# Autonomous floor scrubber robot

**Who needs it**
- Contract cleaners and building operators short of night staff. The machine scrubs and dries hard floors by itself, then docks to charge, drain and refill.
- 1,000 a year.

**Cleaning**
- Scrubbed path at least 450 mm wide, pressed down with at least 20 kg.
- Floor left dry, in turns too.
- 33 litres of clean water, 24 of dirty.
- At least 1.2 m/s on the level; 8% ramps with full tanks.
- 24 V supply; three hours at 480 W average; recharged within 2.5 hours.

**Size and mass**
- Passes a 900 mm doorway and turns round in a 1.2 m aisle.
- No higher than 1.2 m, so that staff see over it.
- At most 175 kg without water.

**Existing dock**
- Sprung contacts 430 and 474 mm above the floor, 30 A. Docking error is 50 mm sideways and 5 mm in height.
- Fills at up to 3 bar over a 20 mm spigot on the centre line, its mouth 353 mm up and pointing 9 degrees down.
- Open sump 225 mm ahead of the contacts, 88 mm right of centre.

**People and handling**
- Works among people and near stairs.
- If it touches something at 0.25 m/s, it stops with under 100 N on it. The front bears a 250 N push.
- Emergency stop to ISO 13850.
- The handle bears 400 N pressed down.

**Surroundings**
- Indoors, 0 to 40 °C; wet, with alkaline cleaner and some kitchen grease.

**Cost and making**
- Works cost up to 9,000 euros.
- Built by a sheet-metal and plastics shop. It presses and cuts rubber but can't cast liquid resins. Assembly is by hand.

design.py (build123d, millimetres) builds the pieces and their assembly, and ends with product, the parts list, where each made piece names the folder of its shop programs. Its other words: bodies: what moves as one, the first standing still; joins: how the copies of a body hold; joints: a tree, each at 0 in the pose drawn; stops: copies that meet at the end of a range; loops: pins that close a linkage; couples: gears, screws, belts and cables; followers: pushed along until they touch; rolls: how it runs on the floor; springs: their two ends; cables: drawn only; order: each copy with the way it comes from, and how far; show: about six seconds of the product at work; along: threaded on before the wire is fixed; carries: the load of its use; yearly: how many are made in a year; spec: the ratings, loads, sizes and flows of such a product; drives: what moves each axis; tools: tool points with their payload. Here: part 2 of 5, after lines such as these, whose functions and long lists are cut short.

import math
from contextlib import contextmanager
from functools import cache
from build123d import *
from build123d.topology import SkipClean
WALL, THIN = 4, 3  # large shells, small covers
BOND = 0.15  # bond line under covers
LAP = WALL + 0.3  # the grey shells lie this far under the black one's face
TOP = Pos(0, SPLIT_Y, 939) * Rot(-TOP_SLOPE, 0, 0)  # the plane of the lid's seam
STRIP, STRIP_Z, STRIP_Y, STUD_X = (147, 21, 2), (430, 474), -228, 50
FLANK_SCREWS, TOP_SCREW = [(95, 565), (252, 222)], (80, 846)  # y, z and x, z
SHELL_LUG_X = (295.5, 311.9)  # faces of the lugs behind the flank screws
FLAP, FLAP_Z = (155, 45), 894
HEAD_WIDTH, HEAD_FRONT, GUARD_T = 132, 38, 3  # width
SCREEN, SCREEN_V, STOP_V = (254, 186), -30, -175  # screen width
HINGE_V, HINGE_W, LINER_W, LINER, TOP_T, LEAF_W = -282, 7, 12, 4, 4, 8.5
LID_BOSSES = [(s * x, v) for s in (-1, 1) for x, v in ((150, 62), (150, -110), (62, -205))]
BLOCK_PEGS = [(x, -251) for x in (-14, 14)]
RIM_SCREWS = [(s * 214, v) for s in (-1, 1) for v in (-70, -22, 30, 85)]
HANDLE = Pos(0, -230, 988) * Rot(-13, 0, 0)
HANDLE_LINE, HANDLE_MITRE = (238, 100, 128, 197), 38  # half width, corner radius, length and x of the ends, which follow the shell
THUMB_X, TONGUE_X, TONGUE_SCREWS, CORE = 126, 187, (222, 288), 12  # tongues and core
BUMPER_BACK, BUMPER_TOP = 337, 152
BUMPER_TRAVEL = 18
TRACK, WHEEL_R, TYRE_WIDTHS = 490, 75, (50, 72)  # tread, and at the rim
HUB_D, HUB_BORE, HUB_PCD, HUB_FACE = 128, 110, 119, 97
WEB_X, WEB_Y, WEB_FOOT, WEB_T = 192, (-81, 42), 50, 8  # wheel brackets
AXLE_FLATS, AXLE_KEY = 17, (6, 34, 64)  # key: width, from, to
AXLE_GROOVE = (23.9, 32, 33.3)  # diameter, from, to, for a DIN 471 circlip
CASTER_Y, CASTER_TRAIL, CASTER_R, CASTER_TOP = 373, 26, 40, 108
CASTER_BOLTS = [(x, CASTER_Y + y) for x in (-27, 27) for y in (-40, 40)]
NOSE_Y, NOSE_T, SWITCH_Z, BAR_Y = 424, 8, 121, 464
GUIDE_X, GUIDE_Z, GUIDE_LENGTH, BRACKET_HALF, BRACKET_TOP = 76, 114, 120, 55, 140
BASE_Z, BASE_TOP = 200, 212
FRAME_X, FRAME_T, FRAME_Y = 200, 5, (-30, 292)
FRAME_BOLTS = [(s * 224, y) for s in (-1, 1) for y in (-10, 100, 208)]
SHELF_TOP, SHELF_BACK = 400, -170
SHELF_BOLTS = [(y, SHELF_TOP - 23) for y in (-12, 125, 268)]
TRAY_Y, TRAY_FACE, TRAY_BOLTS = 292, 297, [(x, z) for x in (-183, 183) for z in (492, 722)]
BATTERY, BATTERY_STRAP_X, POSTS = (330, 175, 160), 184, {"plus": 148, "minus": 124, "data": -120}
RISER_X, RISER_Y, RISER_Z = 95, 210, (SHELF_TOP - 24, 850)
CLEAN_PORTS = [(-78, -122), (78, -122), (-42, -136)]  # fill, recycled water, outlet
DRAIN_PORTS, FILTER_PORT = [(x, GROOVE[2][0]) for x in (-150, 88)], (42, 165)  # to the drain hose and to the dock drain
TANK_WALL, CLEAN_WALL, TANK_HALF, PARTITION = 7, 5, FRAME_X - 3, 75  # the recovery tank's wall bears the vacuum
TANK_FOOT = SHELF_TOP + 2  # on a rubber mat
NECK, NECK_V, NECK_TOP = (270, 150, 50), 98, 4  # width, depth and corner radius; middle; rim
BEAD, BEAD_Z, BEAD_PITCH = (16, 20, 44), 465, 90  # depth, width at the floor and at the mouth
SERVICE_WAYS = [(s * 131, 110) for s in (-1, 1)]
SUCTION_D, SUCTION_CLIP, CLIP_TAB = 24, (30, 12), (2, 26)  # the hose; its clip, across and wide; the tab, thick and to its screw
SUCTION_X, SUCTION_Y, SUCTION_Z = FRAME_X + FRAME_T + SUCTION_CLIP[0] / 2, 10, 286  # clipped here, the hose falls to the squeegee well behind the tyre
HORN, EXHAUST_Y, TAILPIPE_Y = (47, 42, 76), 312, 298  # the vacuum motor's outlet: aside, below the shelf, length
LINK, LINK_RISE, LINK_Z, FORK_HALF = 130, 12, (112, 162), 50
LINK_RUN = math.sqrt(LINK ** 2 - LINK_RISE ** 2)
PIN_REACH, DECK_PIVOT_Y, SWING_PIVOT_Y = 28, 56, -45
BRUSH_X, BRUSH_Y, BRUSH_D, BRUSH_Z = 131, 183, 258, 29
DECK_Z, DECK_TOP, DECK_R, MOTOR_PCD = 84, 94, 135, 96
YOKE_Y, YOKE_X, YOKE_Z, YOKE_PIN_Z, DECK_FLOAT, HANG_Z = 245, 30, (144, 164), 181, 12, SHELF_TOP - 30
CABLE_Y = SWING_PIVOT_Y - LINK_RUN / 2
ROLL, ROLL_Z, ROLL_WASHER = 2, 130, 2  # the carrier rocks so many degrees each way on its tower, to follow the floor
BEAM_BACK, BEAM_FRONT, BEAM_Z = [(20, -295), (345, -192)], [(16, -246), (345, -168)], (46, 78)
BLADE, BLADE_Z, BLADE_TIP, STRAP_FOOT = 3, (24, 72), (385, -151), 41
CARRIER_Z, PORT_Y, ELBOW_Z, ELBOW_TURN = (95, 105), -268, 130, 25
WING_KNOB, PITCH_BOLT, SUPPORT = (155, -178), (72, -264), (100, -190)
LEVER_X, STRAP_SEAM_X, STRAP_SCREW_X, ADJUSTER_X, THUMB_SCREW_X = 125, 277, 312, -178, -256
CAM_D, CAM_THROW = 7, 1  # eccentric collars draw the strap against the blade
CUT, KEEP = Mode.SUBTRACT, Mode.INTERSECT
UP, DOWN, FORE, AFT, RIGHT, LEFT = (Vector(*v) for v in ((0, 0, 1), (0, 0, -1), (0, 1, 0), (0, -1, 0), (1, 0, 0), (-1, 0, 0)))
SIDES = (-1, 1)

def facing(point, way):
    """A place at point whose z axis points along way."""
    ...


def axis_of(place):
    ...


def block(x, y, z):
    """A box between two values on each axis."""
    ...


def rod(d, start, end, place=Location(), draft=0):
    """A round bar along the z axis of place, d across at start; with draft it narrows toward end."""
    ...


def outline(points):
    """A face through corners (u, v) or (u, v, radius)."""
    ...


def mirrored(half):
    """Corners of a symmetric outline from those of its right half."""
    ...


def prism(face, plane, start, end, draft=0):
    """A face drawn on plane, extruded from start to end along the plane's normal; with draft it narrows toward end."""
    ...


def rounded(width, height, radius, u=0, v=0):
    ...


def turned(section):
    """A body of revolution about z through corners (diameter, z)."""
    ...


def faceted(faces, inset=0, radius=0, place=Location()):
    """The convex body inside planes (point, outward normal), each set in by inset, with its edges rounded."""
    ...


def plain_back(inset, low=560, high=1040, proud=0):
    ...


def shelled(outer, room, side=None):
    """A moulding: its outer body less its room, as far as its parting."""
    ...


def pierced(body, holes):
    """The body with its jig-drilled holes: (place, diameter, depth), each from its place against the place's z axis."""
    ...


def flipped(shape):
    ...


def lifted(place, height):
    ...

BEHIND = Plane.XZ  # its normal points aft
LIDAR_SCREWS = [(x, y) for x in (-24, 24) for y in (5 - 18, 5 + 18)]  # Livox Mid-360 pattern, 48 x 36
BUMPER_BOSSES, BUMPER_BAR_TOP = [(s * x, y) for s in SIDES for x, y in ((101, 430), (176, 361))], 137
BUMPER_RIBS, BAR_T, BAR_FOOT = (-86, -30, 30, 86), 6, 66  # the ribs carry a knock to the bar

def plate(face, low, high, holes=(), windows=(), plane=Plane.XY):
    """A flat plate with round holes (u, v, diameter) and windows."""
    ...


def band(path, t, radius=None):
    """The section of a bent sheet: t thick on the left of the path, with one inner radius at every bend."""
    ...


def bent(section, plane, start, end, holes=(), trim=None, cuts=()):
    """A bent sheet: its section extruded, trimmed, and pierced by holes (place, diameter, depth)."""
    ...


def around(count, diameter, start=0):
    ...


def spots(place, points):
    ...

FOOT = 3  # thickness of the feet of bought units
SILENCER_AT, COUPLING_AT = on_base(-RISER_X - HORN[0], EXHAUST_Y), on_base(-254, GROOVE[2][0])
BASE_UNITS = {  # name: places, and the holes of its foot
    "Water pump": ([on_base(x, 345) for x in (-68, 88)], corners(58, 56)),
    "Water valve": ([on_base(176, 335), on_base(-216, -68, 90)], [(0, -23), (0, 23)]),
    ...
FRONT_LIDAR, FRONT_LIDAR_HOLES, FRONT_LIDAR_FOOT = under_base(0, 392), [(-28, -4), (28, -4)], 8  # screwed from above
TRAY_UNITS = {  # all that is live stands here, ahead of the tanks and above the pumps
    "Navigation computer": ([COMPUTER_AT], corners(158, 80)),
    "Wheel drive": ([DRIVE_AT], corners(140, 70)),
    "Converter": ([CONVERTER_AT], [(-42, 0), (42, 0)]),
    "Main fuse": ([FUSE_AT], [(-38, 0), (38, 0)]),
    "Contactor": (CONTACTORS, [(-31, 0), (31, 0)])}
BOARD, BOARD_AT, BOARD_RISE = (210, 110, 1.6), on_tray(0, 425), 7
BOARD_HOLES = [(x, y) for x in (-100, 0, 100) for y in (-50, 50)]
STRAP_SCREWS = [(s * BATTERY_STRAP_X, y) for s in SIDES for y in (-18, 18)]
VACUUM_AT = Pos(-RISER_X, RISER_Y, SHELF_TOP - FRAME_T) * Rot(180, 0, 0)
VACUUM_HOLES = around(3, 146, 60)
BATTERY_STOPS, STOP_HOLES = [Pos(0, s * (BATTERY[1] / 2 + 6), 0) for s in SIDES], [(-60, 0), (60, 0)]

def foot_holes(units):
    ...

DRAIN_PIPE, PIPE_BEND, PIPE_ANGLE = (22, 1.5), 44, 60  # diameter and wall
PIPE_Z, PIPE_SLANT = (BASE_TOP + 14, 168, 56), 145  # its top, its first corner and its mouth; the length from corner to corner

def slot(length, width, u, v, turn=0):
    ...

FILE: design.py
def make_bumper_bar():
    """Its top flange is two arms that reach out under the bumper's wings."""
    face = BAR_Y + BAR_T
    plan = outline(mirrored([(90, face + 5), (90, 446, 4), (112, 441, 6), (112, 412, 20), (188, 372, 8), (188, 350, 6), (164, 350, 10), (68, 400, 10), (68, 452)]))
    notch = block((-68, 68), (BUMPER_BACK, face + 5), (BUMPER_BAR_TOP - 2 * BAR_T - 0.5, BASE_Z))
    holes = [(facing((s * GUIDE_X, face, GUIDE_Z), FORE), 8, BAR_T) for s in SIDES] + [(Pos(x, y, BUMPER_BAR_TOP), 3.9, BAR_T) for x, y in BUMPER_BOSSES]
    return bent(band([(face, BAR_FOOT), (face, BUMPER_BAR_TOP), (345, BUMPER_BAR_TOP)], BAR_T), Plane.YZ, -200, 200, holes, prism(plan, Plane.XY, 0, BASE_Z) - notch)


def make_skirt_lug():
    return plate(rounded(104, BASE_TOP - 122, 3, 0, (BASE_TOP + 122) / 2), -2.5, 2.5, plane=Plane.YZ)


LUG_LEG, LUG_HOLE = SHELL_LUG_X[0] - FRAME_X - FRAME_T, FLANK_SCREWS[1][1] - BASE_TOP


def make_shell_lug():
    """About the middle of its screw hole, on the face that bears the shell; x points outward."""
    return bent(band([(-LUG_LEG, -LUG_HOLE), (0, -LUG_HOLE), (0, 8)], 4), BEHIND, -11, 11, [(facing((0, 0, 0), RIGHT), 4, 4)])


HANDLE_LUG = [HANDLE * Pos(s * FRAME_X, sum(TONGUE_SCREWS) / 2, -CORE / 2) * Rot(0, 0, 90 - s * 90) for s in SIDES]
HANDLE_LUG_SCREWS = [facing((0, y, -20), RIGHT) for y in (-31, 31)]


def make_handle_lug():
    holes = [(place, 5, 5) for place in HANDLE_LUG_SCREWS] + [(Pos(TONGUE_X - FRAME_X, y - sum(TONGUE_SCREWS) / 2, 0), 5, 5) for y in TONGUE_SCREWS]
    return bent(band([(0, -30), (0, 0), (-25, 0)], 5), BEHIND, -43, 43, holes)


def make_right_frame():
    """A web with a foot and a top flange bent outward and a flange for the electronics bent inward."""
    x, t, (back, front) = FRAME_X, FRAME_T, FRAME_Y
    top = lambda v, w: tuple((TOP * Pos(0, v, w)).position)[1:]
    below = -WALL - 2 * t - 1
    web = outline([(back, BASE_TOP + 2 * t + 1), (front - 2 * t - 1, BASE_TOP + 2 * t + 1, 4), (front - 2 * t - 1, 742, 4), (250, 850, 30), top(125, below), (back, top(-130, below)[1], 4)])
    windows = [rounded(210, 112, 30, 125, 302), rounded(84, 340, 25, 36, 615), rounded(100, 340, 25, 186, 615)]
    holes = [(y, z, 5.5) for y, z in SHELF_BOLTS] + [(p.Y, p.Z, 5.5) for p in ((HANDLE_LUG[1] * s).position for s in HANDLE_LUG_SCREWS)]
    holes += [(SUCTION_Y, SUCTION_Z + CLIP_TAB[1], 5)]
    with BuildPart() as frame:
        add(plate(web, x, x + t, holes, windows, Plane.YZ))
        add(bent(band([(x, BASE_TOP + 2 * t + 2), (x, BASE_TOP), (x + 38, BASE_TOP)], t), BEHIND, -back - 4, -226, [(Pos(bx, y, BASE_TOP + t), 9, t) for bx, y in FRAME_BOLTS if bx > 0]))
        add(TOP * bent(band([(x + 27, -WALL), (x, -WALL), (x, below - 4)], t), BEHIND, 88, -103, [(Pos(bx, v, -WALL), 5, t) for bx, v in RIM_SCREWS if bx > 0]))
        add(bent(band([(x + t, front - 2 * t - 2), (x + t, front), (x - 28, front)], t), Plane.XY, 478, 736, [(facing((bx, front, z), FORE), 5, t) for bx, z in TRAY_BOLTS if bx > 0]))
    return frame.part


def make_left_frame():
    return flipped(make_right_frame())


def shelf_holes(screw):
    ports = [(*p, 32) for p in CLEAN_PORTS] + [(*p, 42) for p in (*DRAIN_PORTS, FILTER_PORT)] + [(s * RISER_X, RISER_Y, 36) for s in SIDES]
    return ports + [(p.position.X, p.position.Y, screw) for p in spots(VACUUM_AT, VACUUM_HOLES) + spots(LIFT_AT, LIFT_HOLES)]


MAT_EDGE, MAT_HOLE = mirrored([(80, SHELF_BACK + 4), (FRAME_X - 13, -94), (FRAME_X - 13, 282)]), 12


def make_tank_mat():
    """It keeps the tanks off the steel and clear of the screws' tips."""
    return plate(outline(MAT_EDGE), SHELF_TOP, TANK_FOOT, shelf_holes(MAT_HOLE))


def make_shelf():
    x, t = FRAME_X, FRAME_T
    flat = outline(mirrored([(80, SHELF_BACK, 10), (x - 2 * t - 1, -96, 10), (x - 2 * t - 1, 286, 4)]))
    flange = bent(band([(x, SHELF_TOP - 34), (x, SHELF_TOP), (x - 2 * t - 2, SHELF_TOP)], t), BEHIND, 26, -279, [(facing((x, y, z), RIGHT), 5, t) for y, z in SHELF_BOLTS])
    with BuildPart() as shelf:
        add(plate(flat, SHELF_TOP - t, SHELF_TOP, shelf_holes(5)))
        add([flange, flipped(flange)])
    return shelf.part


def make_actuator_lug():
    """Two of these under the shelf carry an actuator's top eye."""
    return plate(outline(mirrored([(12, -12, 10), (14, SHELF_TOP - FRAME_T - HANG_Z)])), -2.5, 2.5, [(0, 0, 8.3)], plane=Plane.YZ)


REAR_LIDAR = Pos(0, -198, 525)
REAR_LIDAR_HOLES = [(-27, 0), (27, 0)]


def make_lidar_bracket():
    top = REAR_LIDAR.position.Z
    return bent(band([(SHELF_BACK, SHELF_TOP - FRAME_T), (SHELF_BACK, top), (-216, top)], 4), Plane.YZ, -36, 36, [(spot, 4, 4) for spot in spots(REAR_LIDAR, REAR_LIDAR_HOLES)])


def make_electronics_tray():
    holes = [(x, z, 5.5) for x, z in TRAY_BOLTS] + [(p.X, p.Z, 4) for p in foot_holes(TRAY_UNITS)] + [(p.position.X, p.position.Z, 4.2) for p in spots(BOARD_AT, BOARD_HOLES)]
    return plate(outline(mirrored([(110, 362, 8), (114, 382, 8), (195, 382, 8), (195, 738, 8)])), -TRAY_FACE, -TRAY_Y, holes, plane=BEHIND)


def make_control_board():
    return plate(rounded(*BOARD[:2], 3), 0, BOARD[2], [(x, y, 3.2) for x, y in BOARD_HOLES])


def make_battery_stop():
    """With the rear one, the strainer and the squeegee's actuator unscrewed, the battery slides out aft under the strap and the tank's nipples."""
    return plate(rounded(140, 12, 2), BASE_TOP, BASE_TOP + 5, [(*p, 5.5) for p in STOP_HOLES])


def make_battery_clamp():
    x, top = BATTERY[0] / 2 + 0.2, BASE_TOP + BATTERY[2]
    return bent(band([(-196, BASE_TOP), (-x, BASE_TOP), (-x, top), (x, top), (x, BASE_TOP), (196, BASE_TOP)], 3, 3), BEHIND, -30, 30, [(Pos(*p, BASE_TOP + 3), 5.5, 3) for p in STRAP_SCREWS])


HINGE_SCREWS = {"fixed": [(s * x, -257) for s in SIDES for x in (36, 53)], "moving": [(s * 14, v) for s in SIDES for v in (-266, -208)]}
LID_WAY = (52, -178)


def make_top_plate():
    edge = outline(mirrored([(63, -272, 3), (66, -260, 3), (100, -254, 20), (172, -212, 80), (216, -135, 80), (227, -20, 200), (221, 100, 60), (188, 166, 80), (118, 216, 80), (40, 227, 100)]))
    return plate(edge, 0, TOP_T, [(*LID_WAY, 28), *((*p, 5.5) for p in RIM_SCREWS), *((*p, 6.4) for p in HINGE_SCREWS["fixed"])], [neck_outline(5)])


LIGHT_AT, LIGHT_HOLES = Pos(0, 196, LINER_W + LINER), [(-50, -11), (50, -11)]


def make_lid_liner():
    edge = outline(mirrored([(24, -275, 3), (24, -234, 6), (76, -222, 12), (164, -120, 20), (164, 150, 30), (100, 202, 12)]))
    holes = [(*p, 5.8) for p in LID_BOSSES] + [(*p, 5.5) for p in HINGE_SCREWS["moving"]] + [(*p, 8.2) for p in BLOCK_PEGS] + [(0, STOP_V + 3, 44), (*LID_WAY, 28)]
    return plate(edge, LINER_W, LINER_W + LINER, holes + [(p.position.X, p.position.Y, 5.4) for p in spots(LIGHT_AT, LIGHT_HOLES)])


GASKET, GASKET_EDGES = 12, (4, -11)  # soft foam, which the lid squeezes by a third; its edges lie so far outside the neck


def make_tank_gasket():
    outer, inner = map(neck_outline, GASKET_EDGES)
    return plate(outer, 0, GASKET, windows=[inner])


def make_handle_core():
    side, turn, end, _ = HANDLE_LINE
    h, tip = 11, TONGUE_SCREWS[1] + 11
    edge = outline(mirrored([(side + h, -h, turn + h), (side + h, end + h, 24 + h), (TONGUE_X + 7.5, end + h, 1), (TONGUE_X + 7.5, tip, 3), (TONGUE_X - 7.5, tip, 3),
                             (TONGUE_X - 7.5, end - h, 4), (side - h, end - h, 24 - h), (side - h, h, turn - h)]))
    return plate(edge, -CORE / 2, CORE / 2, [(s * TONGUE_X, y, 5.5) for s in SIDES for y in TONGUE_SCREWS] + [(THUMB_X + x, 0, 4) for x in (-12, 12)])


def make_lidar_guard():
    shape = prism(outline(mirrored([(33, -5), (33, 24, 4), (18, 34, 4), (18, 100)])), BEHIND, -60, 60)
    return bent(band([(35, 83), (-4, 83), (-33, 44), (-33, 0), (37, 0)], GUARD_T), Plane.YZ, -40, 40,
                [(Pos(x, y, GUARD_T), 3.4, GUARD_T) for x, y in LIDAR_SCREWS] + [(Pos(0, 0, GUARD_T), 14, GUARD_T)], shape)


def make_charging_strip():
    return plate(rounded(*STRIP[:2], 4), 0, STRIP[2])


# ================================================================ tanks
CLEAN_BACK, CLEAN_TOP, WASTE_FRONT, WASTE_TOP = -166, 936, 285, -22
FILLER, FILLER_Z, THROUGH = (124, 30, 12), FLAP_Z - 7, TANK_WALL + 4  # the slot behind the flap: width, height and corner radius

def clean_tank_body(inset):
    """Its float reports 33 litres, 50 under the lip of the filler slot, through which it breathes."""
    faces = [((0, 0, TANK_FOOT), DOWN), ((0, 0, CLEAN_TOP), UP), ((0, PARTITION - 2.5, 0), FORE), ((0, CLEAN_BACK, 0), AFT)]
    for s in SIDES:
        faces += [((s * TANK_HALF, 0, 0), (s, 0, 0)), ((s * 80, CLEAN_BACK, 0), (s * 0.56, -0.83, 0))]
    with BuildPart() as body:
        add(faceted(faces + [((s * TANK_HALF, 0, 857), (s * 0.7, 0, 0.7)) for s in SIDES], inset, 14))
    return body.part


CLEAN_LEVEL = Pos(0, -40, CLEAN_TOP)
CLEAN_TANK_HOLES = [(lifted(CLEAN_LEVEL, 1), 20, THROUGH), *((facing((*p, TANK_FOOT - 1), DOWN), 20, THROUGH) for p in CLEAN_PORTS)]


def make_clean_tank():
    slot = prism(rounded(*FILLER, 0, FILLER_Z), BEHIND, 1 - CLEAN_BACK, -CLEAN_BACK - THROUGH)
    return pierced(shelled(clean_tank_body(0), [clean_tank_body(CLEAN_WALL), slot]), CLEAN_TANK_HOLES)


BOOT_Z, BOOT_SQUEEZE = FLAP_Z - 1, 4.5


def filler_boot_forms():
    """Bonded in the shell and squeezed by the tank, it seals opening to slot, so that what misses the tank or overflows it stays outside."""
    def frame(width, height, radius, start, draft):
        return prism(rounded(width, height, radius, 0, BOOT_Z), BEHIND, start, 200, draft)

    face = CLEAN_BACK + BOOT_SQUEEZE
    return frame(154, 56, 22, -face, 1) & plain_back(LAP + WALL + BOND, 830, 960), frame(136, 38, 14, 150, 1), block((-150, 150), (-300, face), (800, 1000))


def make_filler_boot():
    return shelled(*filler_boot_forms())


def neck_outline(grow=0):
    return rounded(NECK[0] + 2 * grow, NECK[1] + 2 * grow, NECK[2] + grow, 0, NECK_V)


def bead(y, z, inward, inset):
    """A groove right across the front or back wall."""
    depth, floor, mouth = BEAD
    grow = inset * math.tan(math.atan2(2 * depth, mouth - floor) / 2)
    half = [(mouth / 2 + 14, -5), (mouth / 2 + 14, inset), (mouth / 2 + grow, inset, 9 - inset), (floor / 2 + grow, depth + inset, 6 + inset)]
    return prism(outline([(y + inward * deep, z + up, *radius) for up, deep, *radius in mirrored(half)]), Plane.YZ, -FRAME_X, FRAME_X)


NECK_DOME = NECK_TOP + 10  # as moulded; it is trimmed off to the rim, measured from the lid's seam


@cache
def recovery_tank_body(inset):
    """Its float reports 24 litres, 70 under the seat of the float valve. The beads bear the vacuum."""
    back = PARTITION + 2.5
    faces = [((0, 0, TANK_FOOT), DOWN), (lifted(TOP, WASTE_TOP).position, axis_of(TOP)), ((0, back, 0), AFT), ((0, WASTE_FRONT, 0), FORE), *(((s * TANK_HALF, 0, 0), (s, 0, 0)) for s in SIDES)]
    on_neck = lambda w: lambda e: abs(Plane(TOP).to_local_coords(e.center()).Z - w) < 0.01 and (TOP * Pos(0, 0, w) * neck_outline(-inset).outer_wire()).distance_to(e.center()) < 0.01
    with BuildPart() as body:
        add(faceted(faces, inset, 22))
        add(prism(neck_outline(-inset), Plane(TOP), WASTE_TOP - 12, NECK_DOME - inset))
        fillet(body.edges().filter_by(on_neck(WASTE_TOP - inset)), 6 + inset)
        fillet(body.edges().filter_by(on_neck(NECK_DOME - inset)), 8.5 - inset)
        add([bead(y, BEAD_Z + BEAD_PITCH * k, inward, inset) for y, inward, count in ((back, 1, 5), (WASTE_FRONT, -1, 4)) for k in range(count)], mode=CUT)
    return body.part


WASTE_LEVEL = TOP * Pos(-158, NECK_V, WASTE_TOP)
RECOVERY_TANK_HOLES = [(lifted(WASTE_LEVEL, 1), 20, THROUGH), *((facing((s * RISER_X, RISER_Y, TANK_FOOT - 1), DOWN), 32.2, THROUGH) for s in SIDES),
                       *((facing((*p, TANK_FOOT - 1), DOWN), 28, THROUGH) for p in (*DRAIN_PORTS, FILTER_PORT))]


def make_recovery_tank():
    dome = prism(neck_outline(5), Plane(TOP), NECK_TOP, NECK_DOME + 1)
    return pierced(shelled(recovery_tank_body(0) - dome, recovery_tank_body(TANK_WALL)), RECOVERY_TANK_HOLES)


def lathed(section, holes=(), cuts=()):
    """A turned piece with its cross holes and milled cuts."""
    with BuildPart() as piece:
        with BuildSketch(Plane.XZ):
            Polygon(*((d / 2, z) for d, z in section), align=None)
        revolve(axis=Axis.Z)
        if holes or cuts:
            add([*cuts, *(drilled(*hole) for hole in holes)], mode=CUT)
    return piece.part


def drilled(place, d, depth, thread=0):
    """A drilled hole with its point; thread: how deep it is tapped to d."""
    core = d - PITCH[d] if thread else d
    return place * turned([(0, 0), (d, 0), *([(d, -thread), (core, -thread)] if thread else []), (core, -depth), (0, -depth - 0.3 * core)])


PITCH = {3: 0.5, 4: 0.7, 5: 0.8, 6: 1, 8: 1.25}


def ring(inner, outer, low, high):
    return lathed([(inner, low), (outer, low), (outer, high), (inner, high)])


def make_riser():
    return ring(28, 32, *RISER_Z)


SPIGOT_END = -24
SPIGOT_SECTION = [(12, 58), (18, 58), (20, 57), (20, 17), (34, 12), (36, 11), (36, 0), (17.5, 0), (17.5, -3.5), (20, -3.5), (20, SPIGOT_END + 1), (18, SPIGOT_END), (12, SPIGOT_END)]


def make_dock_spigot():
    return lathed(SPIGOT_SECTION)


# The short, wide bore lets the bumper turn about the far guide when a corner is struck.
BUSH_NOSE, SPRING_SEAT = BAR_Y - BUMPER_TRAVEL - NOSE_Y, NOSE_T + 2
GUIDE_BUSH_SECTION = [(12.5, BUSH_NOSE), (15.5, BUSH_NOSE), (16.5, BUSH_NOSE - 0.5), (16.5, SPRING_SEAT), (24, SPRING_SEAT), (24, NOSE_T), (16.1, NOSE_T), (16.1, 0.5), (15, 0),
                      (10.6, 0), (10.6, 8.65), (12.5, 9)]


def make_guide_bush():
    return lathed(GUIDE_BUSH_SECTION)


SPRINGS = {  # wire, outside, active coils, free and fitted length
    "Bumper spring": (1.4, 20, 4, 39, BAR_Y - NOSE_Y - SPRING_SEAT), "Deck spring": (1.6, 15, 12, 60, YOKE_Z[0] - DECK_TOP), "Centring spring": (1.8, 13.5, 10, 54, 45)}


def coil(name):
    wire, outer, _, _, length = SPRINGS[name]
    return ring(outer - 2 * wire, outer, 0, length)


def make_bumper_spring():
    return coil("Bumper spring")


def make_deck_spring():
    return coil("Deck spring")


def make_centring_spring():
    return coil("Centring spring")


# ================================================================ drive wheel: z runs outward from the bracket's web
AXLE_SECTION = [(0, 90.5), (19, 90.5), (19.99, 90), (19.99, 79), (24, 79), (25, 78.5), (25, 20), (29, 20), (30, 19), (30, 0), (20, 0), (20, -19), (18, -20), (0, -20)]
AXLE_BORE, AXLE_MOUTH, LEAD_WAY = 10.5, facing((0, 0, -20), DOWN), Pos(0, 0, 34) * Rot(0, 35, 0)  # the cable leaves the bore aslant, into a pocket of the stator
AXLE_HOLES = [(AXLE_MOUTH, AXLE_BORE, 57), (lifted(LEAD_WAY, 34), 10, 35)]


def make_axle():
    width, start, end = AXLE_KEY
    flats = [block((-12, 12), (s * AXLE_FLATS / 2, s * 12), (-21, 0)) for s in SIDES]
    keyway = prism(rounded(width, end - start, width / 2 - 0.01, 0, (start + end) / 2), Plane.YZ, -13, -9)
    return lathed(AXLE_SECTION, AXLE_HOLES, [*flats, keyway, ring(AXLE_GROOVE[0], 26, *AXLE_GROOVE[1:])])


# Closed outside. A recess centres the encoder ring, and behind it is the 6004's seat, N7.
HUB_SECTION = [(0, HUB_FACE), (96, HUB_FACE), (HUB_D, 88), (HUB_D, 20), (HUB_BORE + 1, 20), (HUB_BORE, 20.5), (HUB_BORE, 77), (57, 77), (56.05, 77.5), (56.05, 79),
               (43, 79), (41.98, 79.5), (41.98, 91), (36, 91), (36, 92.5), (0, 92.5)]
HUB_HOLES = [(facing((*p, 20), DOWN), 4, 15, 11) for p in around(6, HUB_PCD)]


def make_wheel_hub():
    return lathed(HUB_SECTION, HUB_HOLES)


COVER_SECTION = [(46.98, 31.5), (48, 32), (59, 32), (60, 31.5), (60, 22), (HUB_BORE - 1, 22), (HUB_BORE - 0.04, 21.5), (HUB_BORE - 0.04, 20), (HUB_D, 20), (HUB_D, 14), (HUB_D - 2, 13), (41, 13), (40, 13.5), (40, 20), (46.98, 20)]  # 6005 seat, N7
COVER_HOLES = [(facing((*p, 12), DOWN), 4.5, 10) for p in around(6, HUB_PCD)]

BRAKE_PINS = around(6, 100, 30)
BRAKE_PIN_HOLES = [(Pos(*p, 22.5), 3.97, 5.5) for p in BRAKE_PINS]  # reamed for a press fit


def make_hub_cover():
    return lathed(COVER_SECTION, COVER_HOLES + BRAKE_PIN_HOLES)


TYRE_MIDDLE = TRACK / 2 - WEB_X


def tyre_forms():
    tread, rim = (w / 2 for w in TYRE_WIDTHS)
    return turned([(0, -rim), (HUB_D + 2, -rim), (2 * WHEEL_R, -tread), (2 * WHEEL_R, tread), (HUB_D + 2, rim), (0, rim)]), rod(HUB_D + 0.1, -60, 60), block((-120, 120), (-120, 120), (0, 80))


def make_tyre():
    return shelled(*tyre_forms()[:2])


# ================================================================ lifts
def fork(low, high, pins, web_holes=()):
    """A channel on end, its web on the xz plane and its cheeks toward +y, for two link pins."""
    reach, t = PIN_REACH + 14, 5 if web_holes else 4
    holes = [(facing((FORK_HALF, PIN_REACH, z), RIGHT), 10, 2 * FORK_HALF) for z in pins] + [(facing((x, 0, z), AFT), d, t) for x, z, d in web_holes]
    return bent(band([(-FORK_HALF, reach), (-FORK_HALF, 0), (FORK_HALF, 0), (FORK_HALF, reach)], t), Plane.XY, low, high, holes)


RAISED_Z = tuple(z + LINK_RISE for z in LINK_Z)
BUFFER_X, BUFFER_Z, CENTRING_Z = 34, 166, 132


def make_deck_hanger():
    return fork(98, BASE_Z, LINK_Z, [(s * BUFFER_X, z, d) for s in SIDES for z, d in ((BUFFER_Z, 5), (CENTRING_Z, 5))])


def make_deck_tower():
    return fork(DECK_TOP, 188, RAISED_Z)


def make_swing_fork():
    return fork(98, 184, LINK_Z, [(s * BUFFER_X, CENTRING_Z, 5) for s in SIDES])


def make_carrier_tower():
    """The foot of each cheek is the carrier's stop."""
    return fork(CARRIER_Z[1] + FORK_HALF * math.tan(math.radians(ROLL)), 188, RAISED_Z, [(0, ROLL_Z, 12)])


LINK_HALF = FORK_HALF + 1.6


def make_lift_link():
    """Two flat links in one piece, joined by a web; pins at y = 0 and LINK."""
    side = outline([(-11, -11, 10), (LINK + 11, -11, 10), (LINK + 11, 11, 10), (LINK - 35, 11), (LINK - 35, 20), (35, 20), (35, 11), (-11, 11, 10)])
    holes = [(facing((LINK_HALF + 3, y, 0), RIGHT), 12, 2 * LINK_HALF + 6) for y in (0, LINK)] + [(Pos(0, LINK / 2, 18), 4.5, 3)]
    return bent(band([(-LINK_HALF, -12), (-LINK_HALF, 15), (LINK_HALF, 15), (LINK_HALF, -12)], 3), BEHIND, 12, -LINK - 12, holes, prism(side, Plane.YZ, -60, 60))


def pin_section(d, grip, groove, clip):
    """A headed pin with the groove for a DIN 6799 clip; the head bears at z = 0."""
    end = grip + clip + 2.5
    return [(0, end), (d - 1.6, end), (d, end - 0.8), (d, grip + clip + 0.05), (groove, grip + clip + 0.05), (groove, grip), (d, grip), (d, 0), (d + 4, 0), (d + 4, -2), (d + 3, -2.5), (0, -2.5)]


LINK_GRIP, YOKE_GRIP = 2 * LINK_HALF + 7, 34.4
LINK_PIN_SECTION, YOKE_PIN_SECTION = pin_section(9.95, LINK_GRIP, 8, 1), pin_section(7.95, YOKE_GRIP, 6, 0.7)


def make_link_pin():
    return lathed(LINK_PIN_SECTION)


def make_actuator_pin():
    return lathed(YOKE_PIN_SECTION)


SWING_PIN_SECTION = [(0, BASE_TOP - 1), (15, BASE_TOP - 1), (16, BASE_TOP - 1.5), (16, BASE_Z), (30, BASE_Z), (30, 187.7), (19.95, 187.7), (19.95, 99.3), (18, 98.3), (0, 98.3)]
SWING_PIN_HOLES = [(facing((0, 0, 98.3), DOWN), 8, 20, 15)]


def make_swing_pin():
    return lathed(SWING_PIN_SECTION, SWING_PIN_HOLES)


SWING_SLEEVE_SECTION = [(23, 185.5), (24, 186), (33, 186), (34, 185.5), (34, 100.5), (33, 100), (23, 100)]


def make_swing_sleeve():
    return lathed(SWING_SLEEVE_SECTION)


YOKE_HOLES = [*((Pos(s * YOKE_X, 0, YOKE_Z[1] + 0.5), 10.2, 22) for s in SIDES), (facing((17.5, 0, YOKE_PIN_Z), RIGHT), 8.1, 36)]
YOKE_THICK, YOKE_EDGE = 20, mirrored([(YOKE_X + 11, YOKE_Z[0], 2), (YOKE_X + 11, YOKE_Z[1], 2), (17, YOKE_Z[1], 4), (17, 190, 2), (9, 190, 2), (9, YOKE_Z[1] + 3, 4)])


def yoke_blank():
    return plate(outline(YOKE_EDGE), -YOKE_THICK / 2, YOKE_THICK / 2, plane=BEHIND)


def make_yoke():
    return pierced(yoke_blank(), YOKE_HOLES)


# ================================================================ deck
SKIRT_SWEEP, SKIRT_SCREWS = 136, (-58, 0, 58)  # degrees
BRUSH_AXES = [Pos(s * BRUSH_X, BRUSH_Y, 0) for s in SIDES]
SPLASH_SKIRTS = [axis * Rot(0, 0, 90 - s * 46) for s, axis in zip(SIDES, BRUSH_AXES)]


def radial(angle, r, z):
    return Rot(0, 0, angle) * facing((r, 0, z), RIGHT)


DECK_EDGE_HOLES = [(place * radial(a, DECK_R + 0.5, DECK_Z + 4), 4, 14, 10) for place in SPLASH_SKIRTS for a in SKIRT_SCREWS]


def deck_blank():
    with BuildSketch() as edge:
        with Locations(BRUSH_AXES):
            Circle(DECK_R)
        with Locations((0, BRUSH_Y)):
            Rectangle(2 * BRUSH_X, 170)
        fillet(edge.vertices().filter_by(lambda v: abs(v.X) < 60), 12)
    holes = [(s * BRUSH_X + x, BRUSH_Y + y, 6) for s in SIDES for x, y in around(4, MOTOR_PCD, 45)] + [(s * BRUSH_X, BRUSH_Y, 50.3) for s in SIDES]
    return plate(edge.face(), DECK_Z, DECK_TOP, holes + [(s * YOKE_X, YOKE_Y, 8) for s in SIDES] + [(*p, 8) for p in SERVICE_WAYS])


def make_deck_plate():
    with BuildPart() as deck:
        add(deck_blank())
        add([drilled(*hole) for hole in DECK_EDGE_HOLES], mode=CUT)
    return deck.part


def make_splash_skirt():
    with BuildPart() as skirt:
        with BuildSketch(Plane.XZ.rotated((0, 0, -SKIRT_SWEEP / 2))):
            with Locations((DECK_R, 50)):
                Rectangle(3, DECK_TOP + 4 - 50, align=Align.MIN)
        revolve(axis=Axis.Z, revolution_arc=SKIRT_SWEEP)
        add([rod(4.5, 5, -1, radial(a, DECK_R, DECK_Z + 4)) for a in SKIRT_SCREWS], mode=CUT)
    return skirt.part


BRUSH_HUB_SECTION = [(17, 83.5), (18, 84), (39, 84), (40, 83.5), (40, 74), (99, 74), (100, 73.5), (100, 66), (59.8, 66), (59.8, 58), (56, 56), (30, 56), (30, 62), (17, 62)]
DRIVE_PINS, HUB_MAGNETS = around(3, 80), around(3, 80, 60)
BRUSH_HUB_HOLES = [*((facing((*p, 65), DOWN), 5.97, 11) for p in DRIVE_PINS), *((facing((*p, 65), DOWN), 12.1, 11) for p in HUB_MAGNETS)]
KEYWAY = (5, 10.8)  # DIN 6885 for a 17 shaft
HUB_WASHER = (6.6, 22, 2)  # DIN 440 R: bore, outside and thickness


def make_brush_hub():
    return lathed(BRUSH_HUB_SECTION, BRUSH_HUB_HOLES, [block((0, KEYWAY[1]), (-KEYWAY[0] / 2, KEYWAY[0] / 2), (61, 85))])


# ================================================================ squeegee
def on_arm(line, x, inward=0):
    """The place at x on an arm of the beam's back or front face, its y axis pointing ahead, square to that arm."""
    (x0, y0), (x1, y1) = line
    slope = math.atan2(y1 - y0, x1 - x0)
    return Pos(x, y0 + (abs(x) - x0) * math.tan(slope), 0) * Rot(0, 0, math.copysign(math.degrees(slope), x)) * Pos(0, inward, 0)


def whole(line):
    """Both arms of a line, from right to left."""
    return [*line[::-1], *((-x, y) for x, y in line)]


def moved_aft(path, by):
    """A path from right to left, set back by this much."""
    points = [Vector(p) for p in path]
    lefts = [Vector(-w.Y, w.X) for w in ((b - a).normalized() for a, b in zip(points, points[1:]))]
    return [tuple(p + (m + n) * (by / (1 + m.dot(n))))[:2] for p, m, n in zip(points, [lefts[0], *lefts], [*lefts, lefts[-1]])]


EAR_TURN = math.degrees(math.atan2(BEAM_FRONT[1][1] - BEAM_FRONT[0][1], BEAM_FRONT[1][0] - BEAM_FRONT[0][0]))
EARS = [Pos(s * WING_KNOB[0], WING_KNOB[1], 0) * Rot(0, 0, s * EAR_TURN) for s in SIDES]
EAR_SCREWS = [(-13, -45.5), (13, -45.5)]
STRAP_HOLE_IN = 8
STRAP_HOLES = [on_arm(BEAM_BACK, x, STRAP_HOLE_IN) for x in (-LEVER_X, LEVER_X, -STRAP_SCREW_X, STRAP_SCREW_X, ADJUSTER_X, THUMB_SCREW_X)]
BLADE_PEGS = [on_arm(BEAM_BACK, s * x) * facing((0, 0, 60), AFT) for s in SIDES for x in (70, 210, 330)]
FRONT_SCREWS = [on_arm(BEAM_FRONT, s * x) * facing((0, 0, 60), FORE) for s in SIDES for x in (50, 200, 325)]
ELBOW_SCREWS = [(s * 24, PORT_Y) for s in SIDES]
PORT_TOP, BEAM_WALL = 102, 3.5
EAR_Z, DOME = (BEAM_Z[1] + 2, CARRIER_Z[0] - 3), 3  # the ears rock on domed washers under the carrier, as far as the pitch bolts let them
CLAMPED, REAR_CLAMPED = 0.9 * BLADE, BLADE - 0.5  # the blades, as the straps squeeze them at the beam's foot


@cache
def squeegee_beam_forms():
    plan = outline(mirrored([(*BEAM_BACK[0], 9), (*BEAM_BACK[1], 5), (*BEAM_FRONT[1], 5), (*BEAM_FRONT[0], 9)]))
    low, high = BEAM_Z
    with BuildPart() as outer:
        add(prism(plan, Plane.XY, low - 1, high, 1))
        add([prism(rounded(40, 14, 4, 0, EAR_SCREWS[0][1]), Plane(ear), high - 1, EAR_Z[0], 2) for ear in EARS])
        add([rod(39, high - 1, PORT_TOP, Pos(0, PORT_Y, 0), draft=2), prism(rounded(61, 13, 6.4, 0, PORT_Y), Plane.XY, high - 1, PORT_TOP, 2)])
    with BuildPart() as room:
        add(prism(Face(plan.outer_wire().offset_2d(-BEAM_WALL, kind=Kind.INTERSECTION)), Plane.XY, low - 2, high - 4, 1))
        add([rod(31, high - 6, PORT_TOP + 1, Pos(0, PORT_Y, 0), draft=2), *(rod(5.4, high - 5, PORT_TOP + 1, Pos(*p, 0), draft=1) for p in ELBOW_SCREWS)])
        boss_plan = outline(mirrored([(5.6, -6.5), (5.6, 5.6, 5)]))
        add([prism(boss_plan, Plane(place), high, high - 11, 2) - rod(3.8, high - 12, high - 3, place, draft=2) for place in STRAP_HOLES], mode=CUT)
    return outer.part, room.part, block((-400, 400), (-400, -100), (low, 200))


BEAM_HOLES = [
    *((lifted(place, BEAM_Z[1] + 0.5), 5, 15, 13) for place in STRAP_HOLES), *((lifted(spot, EAR_Z[0] + 0.5), 6.6, 8) for ear in EARS for spot in spots(ear, EAR_SCREWS)),
    *((lifted(place, 0.5), 4.5, 5.5) for place in FRONT_SCREWS)]


PEG_HOLES = [(lifted(place, 0.5), 3.97, 6.5) for place in BLADE_PEGS]  # reamed for a press fit


def make_squeegee_beam():
    with BuildPart() as beam:
        add(shelled(*squeegee_beam_forms()))
        add([drilled(*hole) for hole in BEAM_HOLES + PEG_HOLES], mode=CUT)
    return beam.part


def make_rear_blade():
    path = whole([BEAM_BACK[0], tuple(on_arm(BEAM_BACK, BEAM_BACK[1][0] + 3).position)[:2], BLADE_TIP])
    with BuildPart() as blade:
        add(bent(band(path, BLADE, 9), Plane.XY, *BLADE_Z, [(lifted(place, BLADE), 4.2, BLADE) for place in BLADE_PEGS]))
        fillet(blade.edges().filter_by(lambda e: abs(e.length - BLADE) < 0.01 and abs(e.center().X) > BLADE_TIP[0]), 5)
    return blade.part


def front_strip(start, t, low, high, radius, cuts=()):
    path = moved_aft(whole([BEAM_FRONT[0], tuple(on_arm(BEAM_FRONT, 340).position)[:2]]), -start - t)
    return bent(band(path, t, radius), Plane.XY, low, high, [(lifted(place, start + t), 4.5, t) for place in FRONT_SCREWS], cuts=cuts)


def make_front_blade():
    notches = [on_arm(BEAM_FRONT, s * x) * block((-3, 3), (-2, 6), (20, BLADE_Z[0] + 10)) for s in SIDES for x in range(50, 330, 45)]  # let the water in
    return front_strip(0, BLADE, BLADE_Z[0] + 1, BLADE_Z[1], 6, notches)


def make_front_strap():
    return front_strip(CLAMPED, 2, BEAM_Z[0], BLADE_Z[1], 4)


def strap_section(foot):
    return band([(-REAR_CLAMPED, foot), (-REAR_CLAMPED, BEAM_Z[1]), (16, BEAM_Z[1])], 2)


def cam_slot(place):
    """A cam's collar bears on its front edge."""
    return prism(slot(CAM_D + 3, CAM_D + 0.2, 0, -0.1), Plane(place), BEAM_Z[1] - 1, BEAM_Z[1] + 3)


def make_rear_strap():
    """It clamps the rear blade; a flange on each arm lies on the beam."""
    line = [BEAM_BACK[0], tuple(on_arm(BEAM_BACK, STRAP_SEAM_X - 1).position)[:2]]
    flange = on_arm(BEAM_BACK, BEAM_BACK[0][0]) * prism(strap_section(BEAM_Z[1] - 5), Plane.YZ, 24, (Vector(line[1]) - Vector(line[0])).length)
    with BuildPart() as strap:
        add(bent(band(moved_aft(whole(line), REAR_CLAMPED), 2, 12), Plane.XY, STRAP_FOOT, BEAM_Z[1] - 3))
        add([flange, flipped(flange)])
        add([cam_slot(place) for place in STRAP_HOLES[:2] + STRAP_HOLES[4:]], mode=CUT)
    return strap.part


def make_strap_end():
    """It clamps the blade's tip; about the place of its screw on the beam's back face."""
    half = (on_arm(BEAM_BACK, STRAP_SCREW_X).position - on_arm(BEAM_BACK, STRAP_SEAM_X).position).length
    return bent(strap_section(STRAP_FOOT), Plane.YZ, -half, half, cuts=[cam_slot(Pos(0, STRAP_HOLE_IN, 0))])


def make_squeegee_ear():
    return plate(outline(mirrored([(21, -53, 4), (21, -36, 6), (11, 11, 9)])), *EAR_Z, [(0, 0, 8), *((*p, 6) for p in EAR_SCREWS)])


def make_carrier():
    """The wing knobs clamp in slots that open aft, so that a snagged squeegee slips out."""
    edge = outline(mirrored([(36, -232, 10), (42, -277, 8), (84, -277, 10), (120, -224, 20), (226, -194, 12), (226, -152, 12), (60, -157, 40)]))
    slots = [slot(59, 9, s * WING_KNOB[0], WING_KNOB[1] - 25, 90) for s in SIDES]
    return plate(edge, *CARRIER_Z, [(s * x, y, d) for s in SIDES for (x, y), d in ((PITCH_BOLT, 8), (SUPPORT, 9))], slots)


SPLASH_PLATE_Y, SPLASH_PLATE_T = SWING_PIVOT_Y - LINK_RUN - PIN_REACH - ROLL_WASHER, 6


def make_splash_plate():
    """The carrier hangs by it on the roll screw."""
    edge = outline(mirrored([(36, CARRIER_Z[1]), (36, CARRIER_Z[1] + 4, 3), (96, 170, 4), (96, 182, 4)]))
    return plate(edge, -SPLASH_PLATE_Y, SPLASH_PLATE_T - SPLASH_PLATE_Y, [(0, ROLL_Z, 8)], plane=BEHIND)


ELBOW = Pos(0, PORT_Y, PORT_TOP) * Rot(0, 0, ELBOW_TURN)
ELBOW_RISE, CUFF = ELBOW_Z - PORT_TOP, (29, 64)
ELBOW_MOUTH = facing((0, 0, ELBOW_RISE), RIGHT)


def elbow_roof():
    """The flange lies under this; its top falls away from the parting."""
    return prism(outline(mirrored([(100, -100), (100, 3.55), (0, 4.6)])), Plane.YZ, -200, 200)


def elbow_bend(d, low, end):
    with BuildPart() as bend:
        with BuildLine(Plane.XZ):
            FilletPolyline((0, low), (0, ELBOW_RISE), (end, ELBOW_RISE), radius=18)
        with BuildSketch(Plane.XY.offset(low)):
            Circle(d / 2)
        sweep()
    return bend.part


def elbow_outer():
    with BuildPart() as outer:
        add(elbow_bend(33, 0, CUFF[0]))
        add(ELBOW_MOUTH * turned([(0, CUFF[0]), (33, CUFF[0]), (38, CUFF[0] + 8), (38, CUFF[1]), (0, CUFF[1])]))
        add(prism(rounded(62, 37, 18), Plane(Rot(0, 0, -ELBOW_TURN)), 5, 0, 1) & elbow_roof())
    return outer.part


def elbow_cores():
    """Two straight cores, each with a round nose, that meet in a mitre."""
    mitre = Plane((3, 0, ELBOW_RISE - 3), z_dir=(1, 0, 1))
    passage = elbow_bend(26.4, -40, 50)
    upright, level = rod(25.8, -30, ELBOW_RISE + 20, draft=0.6) & passage, rod(25.5, 40, -20, ELBOW_MOUTH, draft=0.6) & passage
    return upright.split(mitre, keep=Keep.BOTTOM), (level + rod(30.7, 100, CUFF[0] + 5, ELBOW_MOUTH, draft=0.6)).split(mitre, keep=Keep.TOP)


ELBOW_HOLES = [(Rot(0, 0, -ELBOW_TURN) * Pos(x, 0, -0.5) * Rot(180, 0, 0), 4.5, 5.3) for x, _ in ELBOW_SCREWS]


def make_suction_elbow():
    return pierced(shelled(elbow_outer(), list(elbow_cores())), ELBOW_HOLES)


def drain_cap_forms():
    outer = turned([(0, 0), (41, 0), (40.4, 11), (37, 13), (0, 13)])
    return outer, rod(35.8, -1, 10.5, draft=0.8), block((-50, 50), (-50, 50), (0, 40))


def make_drain_cap():
    return shelled(*drain_cap_forms())


# ================================================================ bought parts
def built(adds, cuts=()):
    with BuildPart() as unit:
        add(adds)
        if cuts:
            add(cuts, mode=CUT)
    return unit.part


def hexagon(flats, low, high):
    return prism(outline(around(6, flats / math.cos(math.pi / 6))), Plane.XY, low, high)


def slab(width, depth, low, high, radius=3, x=0, y=0):
    return prism(rounded(width, depth, radius, x, y), Plane.XY, low, high)


def cap_screw(d, length):
    head, key = {3: (5.5, 2.5), 4: (7, 3), 5: (8.5, 4), 6: (10, 5), 8: (13, 6)}[d]
    return lathed([(0, d), (0.9 * head, d), (head, 0.9 * d), (head, 0), (d, 0), (d, 0.5 - length), (d - 1, -length), (0, -length)], cuts=[hexagon(key, 0.45 * d, d)])


def button_screw(d, length):
    head, high, key = {4: (7.6, 2.2, 2.5), 5: (9.5, 2.75, 3), 6: (10.5, 3.3, 4), 8: (14, 4.4, 5)}[d]
    return lathed([(0, high), (0.45 * head, high), (0.9 * head, 0.4 * high), (head, 0.15 * high), (head, 0), (d, 0), (d, 0.5 - length), (d - 1, -length), (0, -length)],
                  cuts=[hexagon(key, 0.4 * high, high)])


def pan_screw(d, length, pointed=True):
    head, high = {2.9: (5.5, 2.4), 3: (5.6, 2.4), 3.5: (6.6, 2.9), 4.8: (9.5, 3.7)}[d]
    tip = [(d, 0.8 * d - length), (0.2 * d, -length)] if pointed else [(d, -length)]
    return lathed([(0, high), (0.62 * head, high), (head, 0.55 * high), (head, 0), (d, 0), *tip, (0, -length)],
                  cuts=[block((-a * d, a * d), (-b * d, b * d), (0.5 * high, high)) for a, b in ((0.45, 0.1), (0.1, 0.45))])


def nut(d, flats, high, crown=()):
    return built([hexagon(flats, 0, high), *([turned([(0, high), *crown, (0, crown[-1][1])])] if crown else [])], [rod(d, 0, high + (3 if crown else 0))])


def clinch_nut(d, shank, body):
    return lathed([(d, 2), (body, 2), (body, 0), (shank, 0), (shank, -0.9), (d, -0.9)])


def hex_bolt(d, flats, head, length):
    return built([hexagon(flats, 0, head), rod(d, 0, -length)])


def shoulder_screw(d, length, thread, reach):
    """ISO 7379; z = 0 under the head."""
    head, high, key = {8: (13, 5.5, 4), 10: (16, 7, 5)}[d]
    return lathed([(0, high), (head, high), (head, 0), (d - 0.03, 0), (d - 0.03, -length), (thread, -length), (thread, -length - reach), (0, -length - reach)], cuts=[hexagon(key, 2.5, high)])


def e_clip(groove, outer, t):
    return built(rod(outer, 0, t), [rod(groove, 0, t), block((0, outer), (-0.44 * groove, 0.44 * groove), (0, t))])


def flanged_bush(bore, outer, flange, length, lip):
    """z = 0 under the flange; the barrel points to -z."""
    return lathed([(bore + 0.04, lip), (flange, lip), (flange, 0), (outer, 0), (outer, -length), (bore + 0.04, -length)])


def keyed(section):
    return lathed(section, cuts=[block((-15.6, 0), (-AXLE_KEY[0] / 2 - 0.03, AXLE_KEY[0] / 2 + 0.03), (0, 90))])


def make_stator():
    slots = [Rot(0, 0, 360 * k / 27) * block((39, 50), (-1.2, 1.2), (44, 74)) for k in range(27)]
    return built(keyed([(24.96, 45), (46, 45), (46, 44), (98.5, 44), (98.5, 74), (62, 74), (62, 66), (24.96, 66)]), [*slots, block((0, 30), (-6, 6), (44, 64))])


def make_caster_plate():
    return built([slab(74, 100, CASTER_TOP - 4, CASTER_TOP, 8), rod(62, CASTER_TOP - 12, CASTER_TOP - 4)], [rod(9, 90, 110, Pos(x, y - CASTER_Y, 0)) for x, y in CASTER_BOLTS])


def make_caster_fork():
    leg = outline([(30, 95), (-34, 95), (-CASTER_TRAIL - 12, CASTER_R - 10, 9), (-CASTER_TRAIL + 12, CASTER_R - 10, 9), (30, 80, 6)])
    return built([rod(62, 88, CASTER_TOP - 12.2), *(prism(leg, BEHIND, s * 20.5, s * 23.5) for s in SIDES), rod(10, -28, 28, facing((-CASTER_TRAIL, 0, CASTER_R), FORE))])

def make_caster_wheel():
    d = 2 * CASTER_R
    return lathed([(10.1, 20), (24, 20), (26, 14), (d - 24, 14), (d - 22, 19), (d - 8, 19), (d, 11), (d, -11), (d - 8, -19), (d - 22, -19), (d - 24, -14), (26, -14), (24, -20), (10.1, -20)])


SUPPORT_Z = BLADE_Z[0] + 23  # the wheels land when the blades are pressed down by 3 and trail at about 35 degrees
SUPPORT_STEM = (82, 117)  # two nuts on it set the wheel up to 6 higher as the blades wear


def make_support_fork():
    legs = [prism(outline([(-12, 80), (12, 80), (7, SUPPORT_Z - 7, 5), (-7, SUPPORT_Z - 7, 5)]), Plane.YZ, s * 7.5, s * 10) for s in SIDES]
    return built([*legs, slab(20, 24, 70, 80), rod(18, 80, SUPPORT_STEM[0]), rod(8, *SUPPORT_STEM), rod(6, -10, 10, facing((0, 0, SUPPORT_Z), RIGHT))])


def make_brush_motor():
    body = turned([(0, 262), (70, 262), (80, 256), (80, 160), (74, 158), (74, DECK_TOP + 8), (112, DECK_TOP + 8), (112, DECK_TOP), (50, DECK_TOP), (50, DECK_Z + 2), (22.1, DECK_Z + 2), (22.1, 130), (0, 130)])
    return built(body, [rod(6.6, 90, 110, Pos(*p)) for p in around(4, MOTOR_PCD, 45)])


def make_brush_shaft():
    return built([turned([(0, 129.9), (22, 129.9), (22, 84), (16.98, 84), (16.98, 62.3), (6, 62.3), (6, 78), (0, 78)]), block((5, 10.5), (-2.49, 2.49), (64, 82))])


def make_brush():
    """A gutter in its back leads the water to the holes."""
    back = turned([(60.2, 64), (100, 64), (100, 66), (BRUSH_D - 14, 66), (BRUSH_D - 8, 62), (BRUSH_D - 8, 54), (BRUSH_D, BRUSH_Z), (164, BRUSH_Z), (168, 54), (60.2, 54)])
    gaps = [Rot(0, 0, 7.5 * k) * block((78, 135), (-1.5, 1.5), (20, 53)) for k in range(48)]
    return built(back, [*gaps, ring(124, 158, 61, 66), *(rod(6.4, 54, 66, Pos(*p)) for p in DRIVE_PINS), *(rod(14, 54, 66, Pos(*p)) for p in around(8, 140, 10))])


def make_brush_ring():
    return built(ring(60.2, 100, 64, 66), [rod(6.4, 54, 66, Pos(*p)) for p in DRIVE_PINS])


def make_deck_actuator():
    """About its top eye."""
    return built([block((-11.5, 11.5), (-9, 9), (-16, 10)), slab(42, 78, -50, -15, 18, 0, -19), rod(30, -50, -150), rod(38, -50, -135, Pos(0, -38, 0))],
                 [rod(8.05, -12, 12, facing((0, 0, 0), RIGHT)), rod(20.1, -60, -150)])


def make_deck_rod():
    """About its eye."""
    return built([rod(20, 12, 119), block((-8.5, 8.5), (-9, 9), (-9, 12))], [rod(8.05, -12, 12, facing((0, 0, 0), RIGHT))])


LIFT_AT, LIFT_HOLES, LIFT_END = Pos(0, CABLE_Y, SHELF_TOP - FRAME_T) * Rot(0, 0, 90) * Rot(180, 0, 0), [(-22, -12), (22, -12)], 135


def make_squeegee_actuator():
    return built([slab(56, 14, 0, FOOT, 5, 0, -12), slab(28, 58, 0, 34, 12, 0, 14), rod(24, 34, 112), rod(27, 34, 90, Pos(0, 28, 0))],
                 [rod(16.1, 38, 112), *(rod(5.5, 0, FOOT, Pos(*p)) for p in LIFT_HOLES)])


def make_squeegee_rod():
    return built(rod(16, 44, LIFT_END), [rod(5, -9, 9, facing((0, 0, LIFT_END - 7), RIGHT))])


def footed(name, *shapes, cuts=()):
    """A unit on a foot plate that reaches round its screw holes."""
    holes, d = (BASE_UNITS[name][1], 5.5) if name in BASE_UNITS else (TRAY_UNITS[name][1], 4.5)
    xs, ys = zip(*holes, (0, 0))
    foot = slab(max(xs) - min(xs) + 14, max(ys) - min(ys) + 14, 0, FOOT, 5, (max(xs) + min(xs)) / 2, (max(ys) + min(ys)) / 2)
    return built([foot, *shapes], [*cuts, *(rod(d, 0, FOOT, Pos(*p)) for p in holes)])


def finned(width, depth, low, high, count):
    return [block((x - 1, x + 1), (-depth / 2, depth / 2), (low, high)) for x in (width * (k / (count - 1) - 0.5) for k in range(count))]


def make_water_pump():
    along = facing((0, 0, 26), FORE)
    return footed("Water pump", rod(47, -52, 20, along), block((-22, 22), (20, 56), (3, 52)), block((-12, 12), (-30, 30), (2, 8)), *(rod(8, 52, 68, Pos(x, 40, 0)) for x in (-12, 12)))


def make_recycling_filter():
    """It stands on its fitting inside the recovery tank, so that only filtered water reaches the pump; z = 0 at its foot."""
    pleats = [Rot(0, 0, 20 * k) * block((24, 34), (-2, 2), (14, 240)) for k in range(18)]
    return lathed([(30, 0), (65, 0), (65, 250), (0, 250), (0, 240), (28, 240), (28, 14), (30, 14)], cuts=pleats)


def make_filter_fitting():
    return built([tank_fitting(28, 9, 24), ring(5, 24, -TANK_WALL - 26, -TANK_WALL)])


def make_drain_valve():
    """Its foot seals on the drain pipe's stub with an O-ring."""
    return footed("Drain valve", rod(36, 0, 76), rod(25, 76, 102), slab(52, 38, 14, 70, 6, -43), cuts=[rod(DRAIN_PIPE[0] + 0.2, 0, PIPE_Z[0] - BASE_TOP + 1), rod(19, 0, 102)])


COUPLING_FACE, DRAIN_PLUG_Z, HOSE_SCREW_Z = -12, 31, 8
COUPLING_BARB = Pos(2, 0, DRAIN_PLUG_Z) * Rot(0, 60, 0)


def make_drain_coupling():
    """The drain hose's plug seals in it on two O-rings, and a thumb screw holds it there."""
    plug, screw = (facing((COUPLING_FACE, 0, z), RIGHT) for z in (DRAIN_PLUG_Z, HOSE_SCREW_Z))
    return footed("Drain coupling", block((COUPLING_FACE, 10), (-22, 22), (0, 50)), rod(25, 0, 36, COUPLING_BARB), cuts=[rod(26.1, 0, 15, plug), rod(5, 0, 16, screw), rod(20, -3, 36, COUPLING_BARB)])


SILENCER_TOP = 92


def make_silencer():
    """Its tailpipe leads the vacuum's wet air through the base plate, to the floor inside the skirts."""
    tail = Pos(0, TAILPIPE_Y - EXHAUST_Y, 0)
    return footed("Silencer", rod(64, 0, SILENCER_TOP), rod(38, SILENCER_TOP, SILENCER_TOP + 18), rod(34, -72, 0, tail),
                  cuts=[rod(60, 4, SILENCER_TOP - 3), rod(32, 10, SILENCER_TOP + 18), rod(30, -72, 10, tail)])


def make_exhaust_elbow():
    x, z, seat = SILENCER_AT.position.X, VACUUM_AT.position.Z - HORN[1], RISER_Y + HORN[2] - 14
    with BuildPart() as elbow:
        with BuildLine():
            FilletPolyline((x, seat, z), (x, EXHAUST_Y, z), (x, EXHAUST_Y, BASE_TOP + SILENCER_TOP + 2), radius=25)
        with BuildSketch(Plane((x, seat, z), z_dir=FORE)):
            Circle(22)
            Circle(18, mode=CUT)
        sweep()
    return elbow.part


SPIGOT_BARB = Pos(0, 0, SPIGOT_END - 9) * Rot(0, -90, 0)


def make_spigot_elbow():
    """Its swivel nut draws a flat seal against the spigot's end."""
    return built([hexagon(24, SPIGOT_END - 3, SPIGOT_END + 10), rod(16, SPIGOT_END - 17, SPIGOT_END), rod(10, 0, 32, SPIGOT_BARB)],
                 [rod(20, SPIGOT_END, SPIGOT_END + 10), rod(11, SPIGOT_END - 13, SPIGOT_END), rod(8.4, 0, 32, SPIGOT_BARB)])


def make_water_valve():
    return footed("Water valve", slab(64, 30, 0, 30), rod(28, 30, 66), *(rod(9, 30, 48, Pos(x, 0, 0)) for x in (-25, 25)))


def make_strainer():
    """Its bowl lies aft, toward the hatch."""
    bowl = facing((0, 0, 28), AFT) * turned([(0, 16), (48, 16), (48, 28), (44, 28), (42, 70), (0, 70)])
    return footed("Strainer", slab(50, 36, 0, 54, 6), bowl, *(rod(8, 54, 70, Pos(x, 0, 0)) for x in (-13, 13)))


def make_main_fuse():
    return footed("Main fuse", slab(64, 22, 0, 20), *(rod(8, 20, 32, Pos(x, 0, 0)) for x in (-22, 22)))


def make_contactor():
    return footed("Contactor", rod(46, 0, 50), *(rod(8, 50, 62, Pos(x, 0, 0)) for x in (-13, 13)))


def make_inertial_unit():
    return footed("Inertial unit", slab(34, 30, 0, 20))


def make_front_lidar():
    body = turned([(0, 0), (42, 0), (42, 13), (36, 14), (35, 27), (0, 28)])
    return built([slab(70, 18, 0, FRONT_LIDAR_FOOT, 5, 0, -2), body], [rod(5, 0, FRONT_LIDAR_FOOT, Pos(*p)) for p in FRONT_LIDAR_HOLES])


def make_corner_sensor():
    return footed("Corner sensor", slab(38, 37, -9, 45, 5), cuts=[block((17.5, 20), (-12, 12), (14, 36))])


def make_navigation_computer():
    return footed("Navigation computer", slab(140, 112, 0, 34, 5), *finned(120, 100, 33, 44, 13))


def make_wheel_drive():
    return footed("Wheel drive", slab(124, 97, 0, 26), *finned(100, 70, 25, 32, 11), block((-50, 50), (46, 56), (8, 22)))


def make_converter():
    return footed("Converter", slab(70, 74, 0, 22), *finned(56, 66, 21, 32, 8))


POST_Z, POST_REACH = 133, BATTERY[1] / 2 + 8  # on its front, where the frame's windows reach them


def make_battery():
    case = slab(*BATTERY[:2], 0, BATTERY[2], 10)
    return built([case.fillet(4, case.edges().group_by(Axis.Z)[-1]), *(rod(16, BATTERY[1] / 2, POST_REACH, facing((x, 0, POST_Z), FORE)) for x in POSTS.values())])


def make_vacuum_motor():
    """The working air leaves by one tangential horn, apart from the motor's cooling air."""
    body = turned([(38, 0), (132, 0), (132, 62), (120, 68), (86, 70), (86, 104), (74, 112), (0, 112), (0, 24), (38, 24)])
    lugs = [Rot(0, 0, 60 + 120 * k) * slab(24, 16, 0, 5, 6, 69) for k in range(3)]
    horn = facing((-HORN[0], 0, HORN[1]), AFT)
    return built([body, *lugs, rod(38, 5, HORN[2], horn)], [*(rod(5.5, 0, 6, Pos(*p)) for p in VACUUM_HOLES), rod(32, 0, HORN[2], horn), rod(110, 28, 56), rod(28, 20, 30)])


def hood(reach, width, *shapes, cuts=()):
    """It is pushed on a riser over a rubber sleeve, and turns the air to a mouth that faces down, so far along x."""
    passage = [rod(38, -10, 0), rod(28, 0, 29), rod(28, -25, 29, Pos(reach, 0, 0)), block((0, reach), (-13, 13), (5, 31))]
    return built([rod(42, -10, 0), prism(slot(reach + width, width, reach / 2, 0), Plane.XY, 0, 34), *shapes], [*passage, *cuts])


BALL_D, CAGE, CAGE_REACH = 44, (54, 78), 50
BALL_Z = 2 - CAGE[1] + BALL_D / 2
BALL_RISE = round(-BALL_Z - math.sqrt((BALL_D / 2) ** 2 - 14 ** 2), 1)  # up to the seat


def make_float_valve():
    """The ball lies in the cage under the seat; water lifts it there while the seat is still 30 above the surface."""
    axis, (d, deep) = Pos(CAGE_REACH, 0, 0), CAGE
    slots = [axis * Rot(0, 0, 30 * k + 15) * block((d / 2 - 4, d / 2 + 0.5), (-4, 4), (6 - deep, -12)) for k in range(12)]
    return hood(CAGE_REACH, d + 2, rod(d, -deep, 0, axis), cuts=[rod(d - 4, 2 - deep, 0, axis), *slots])
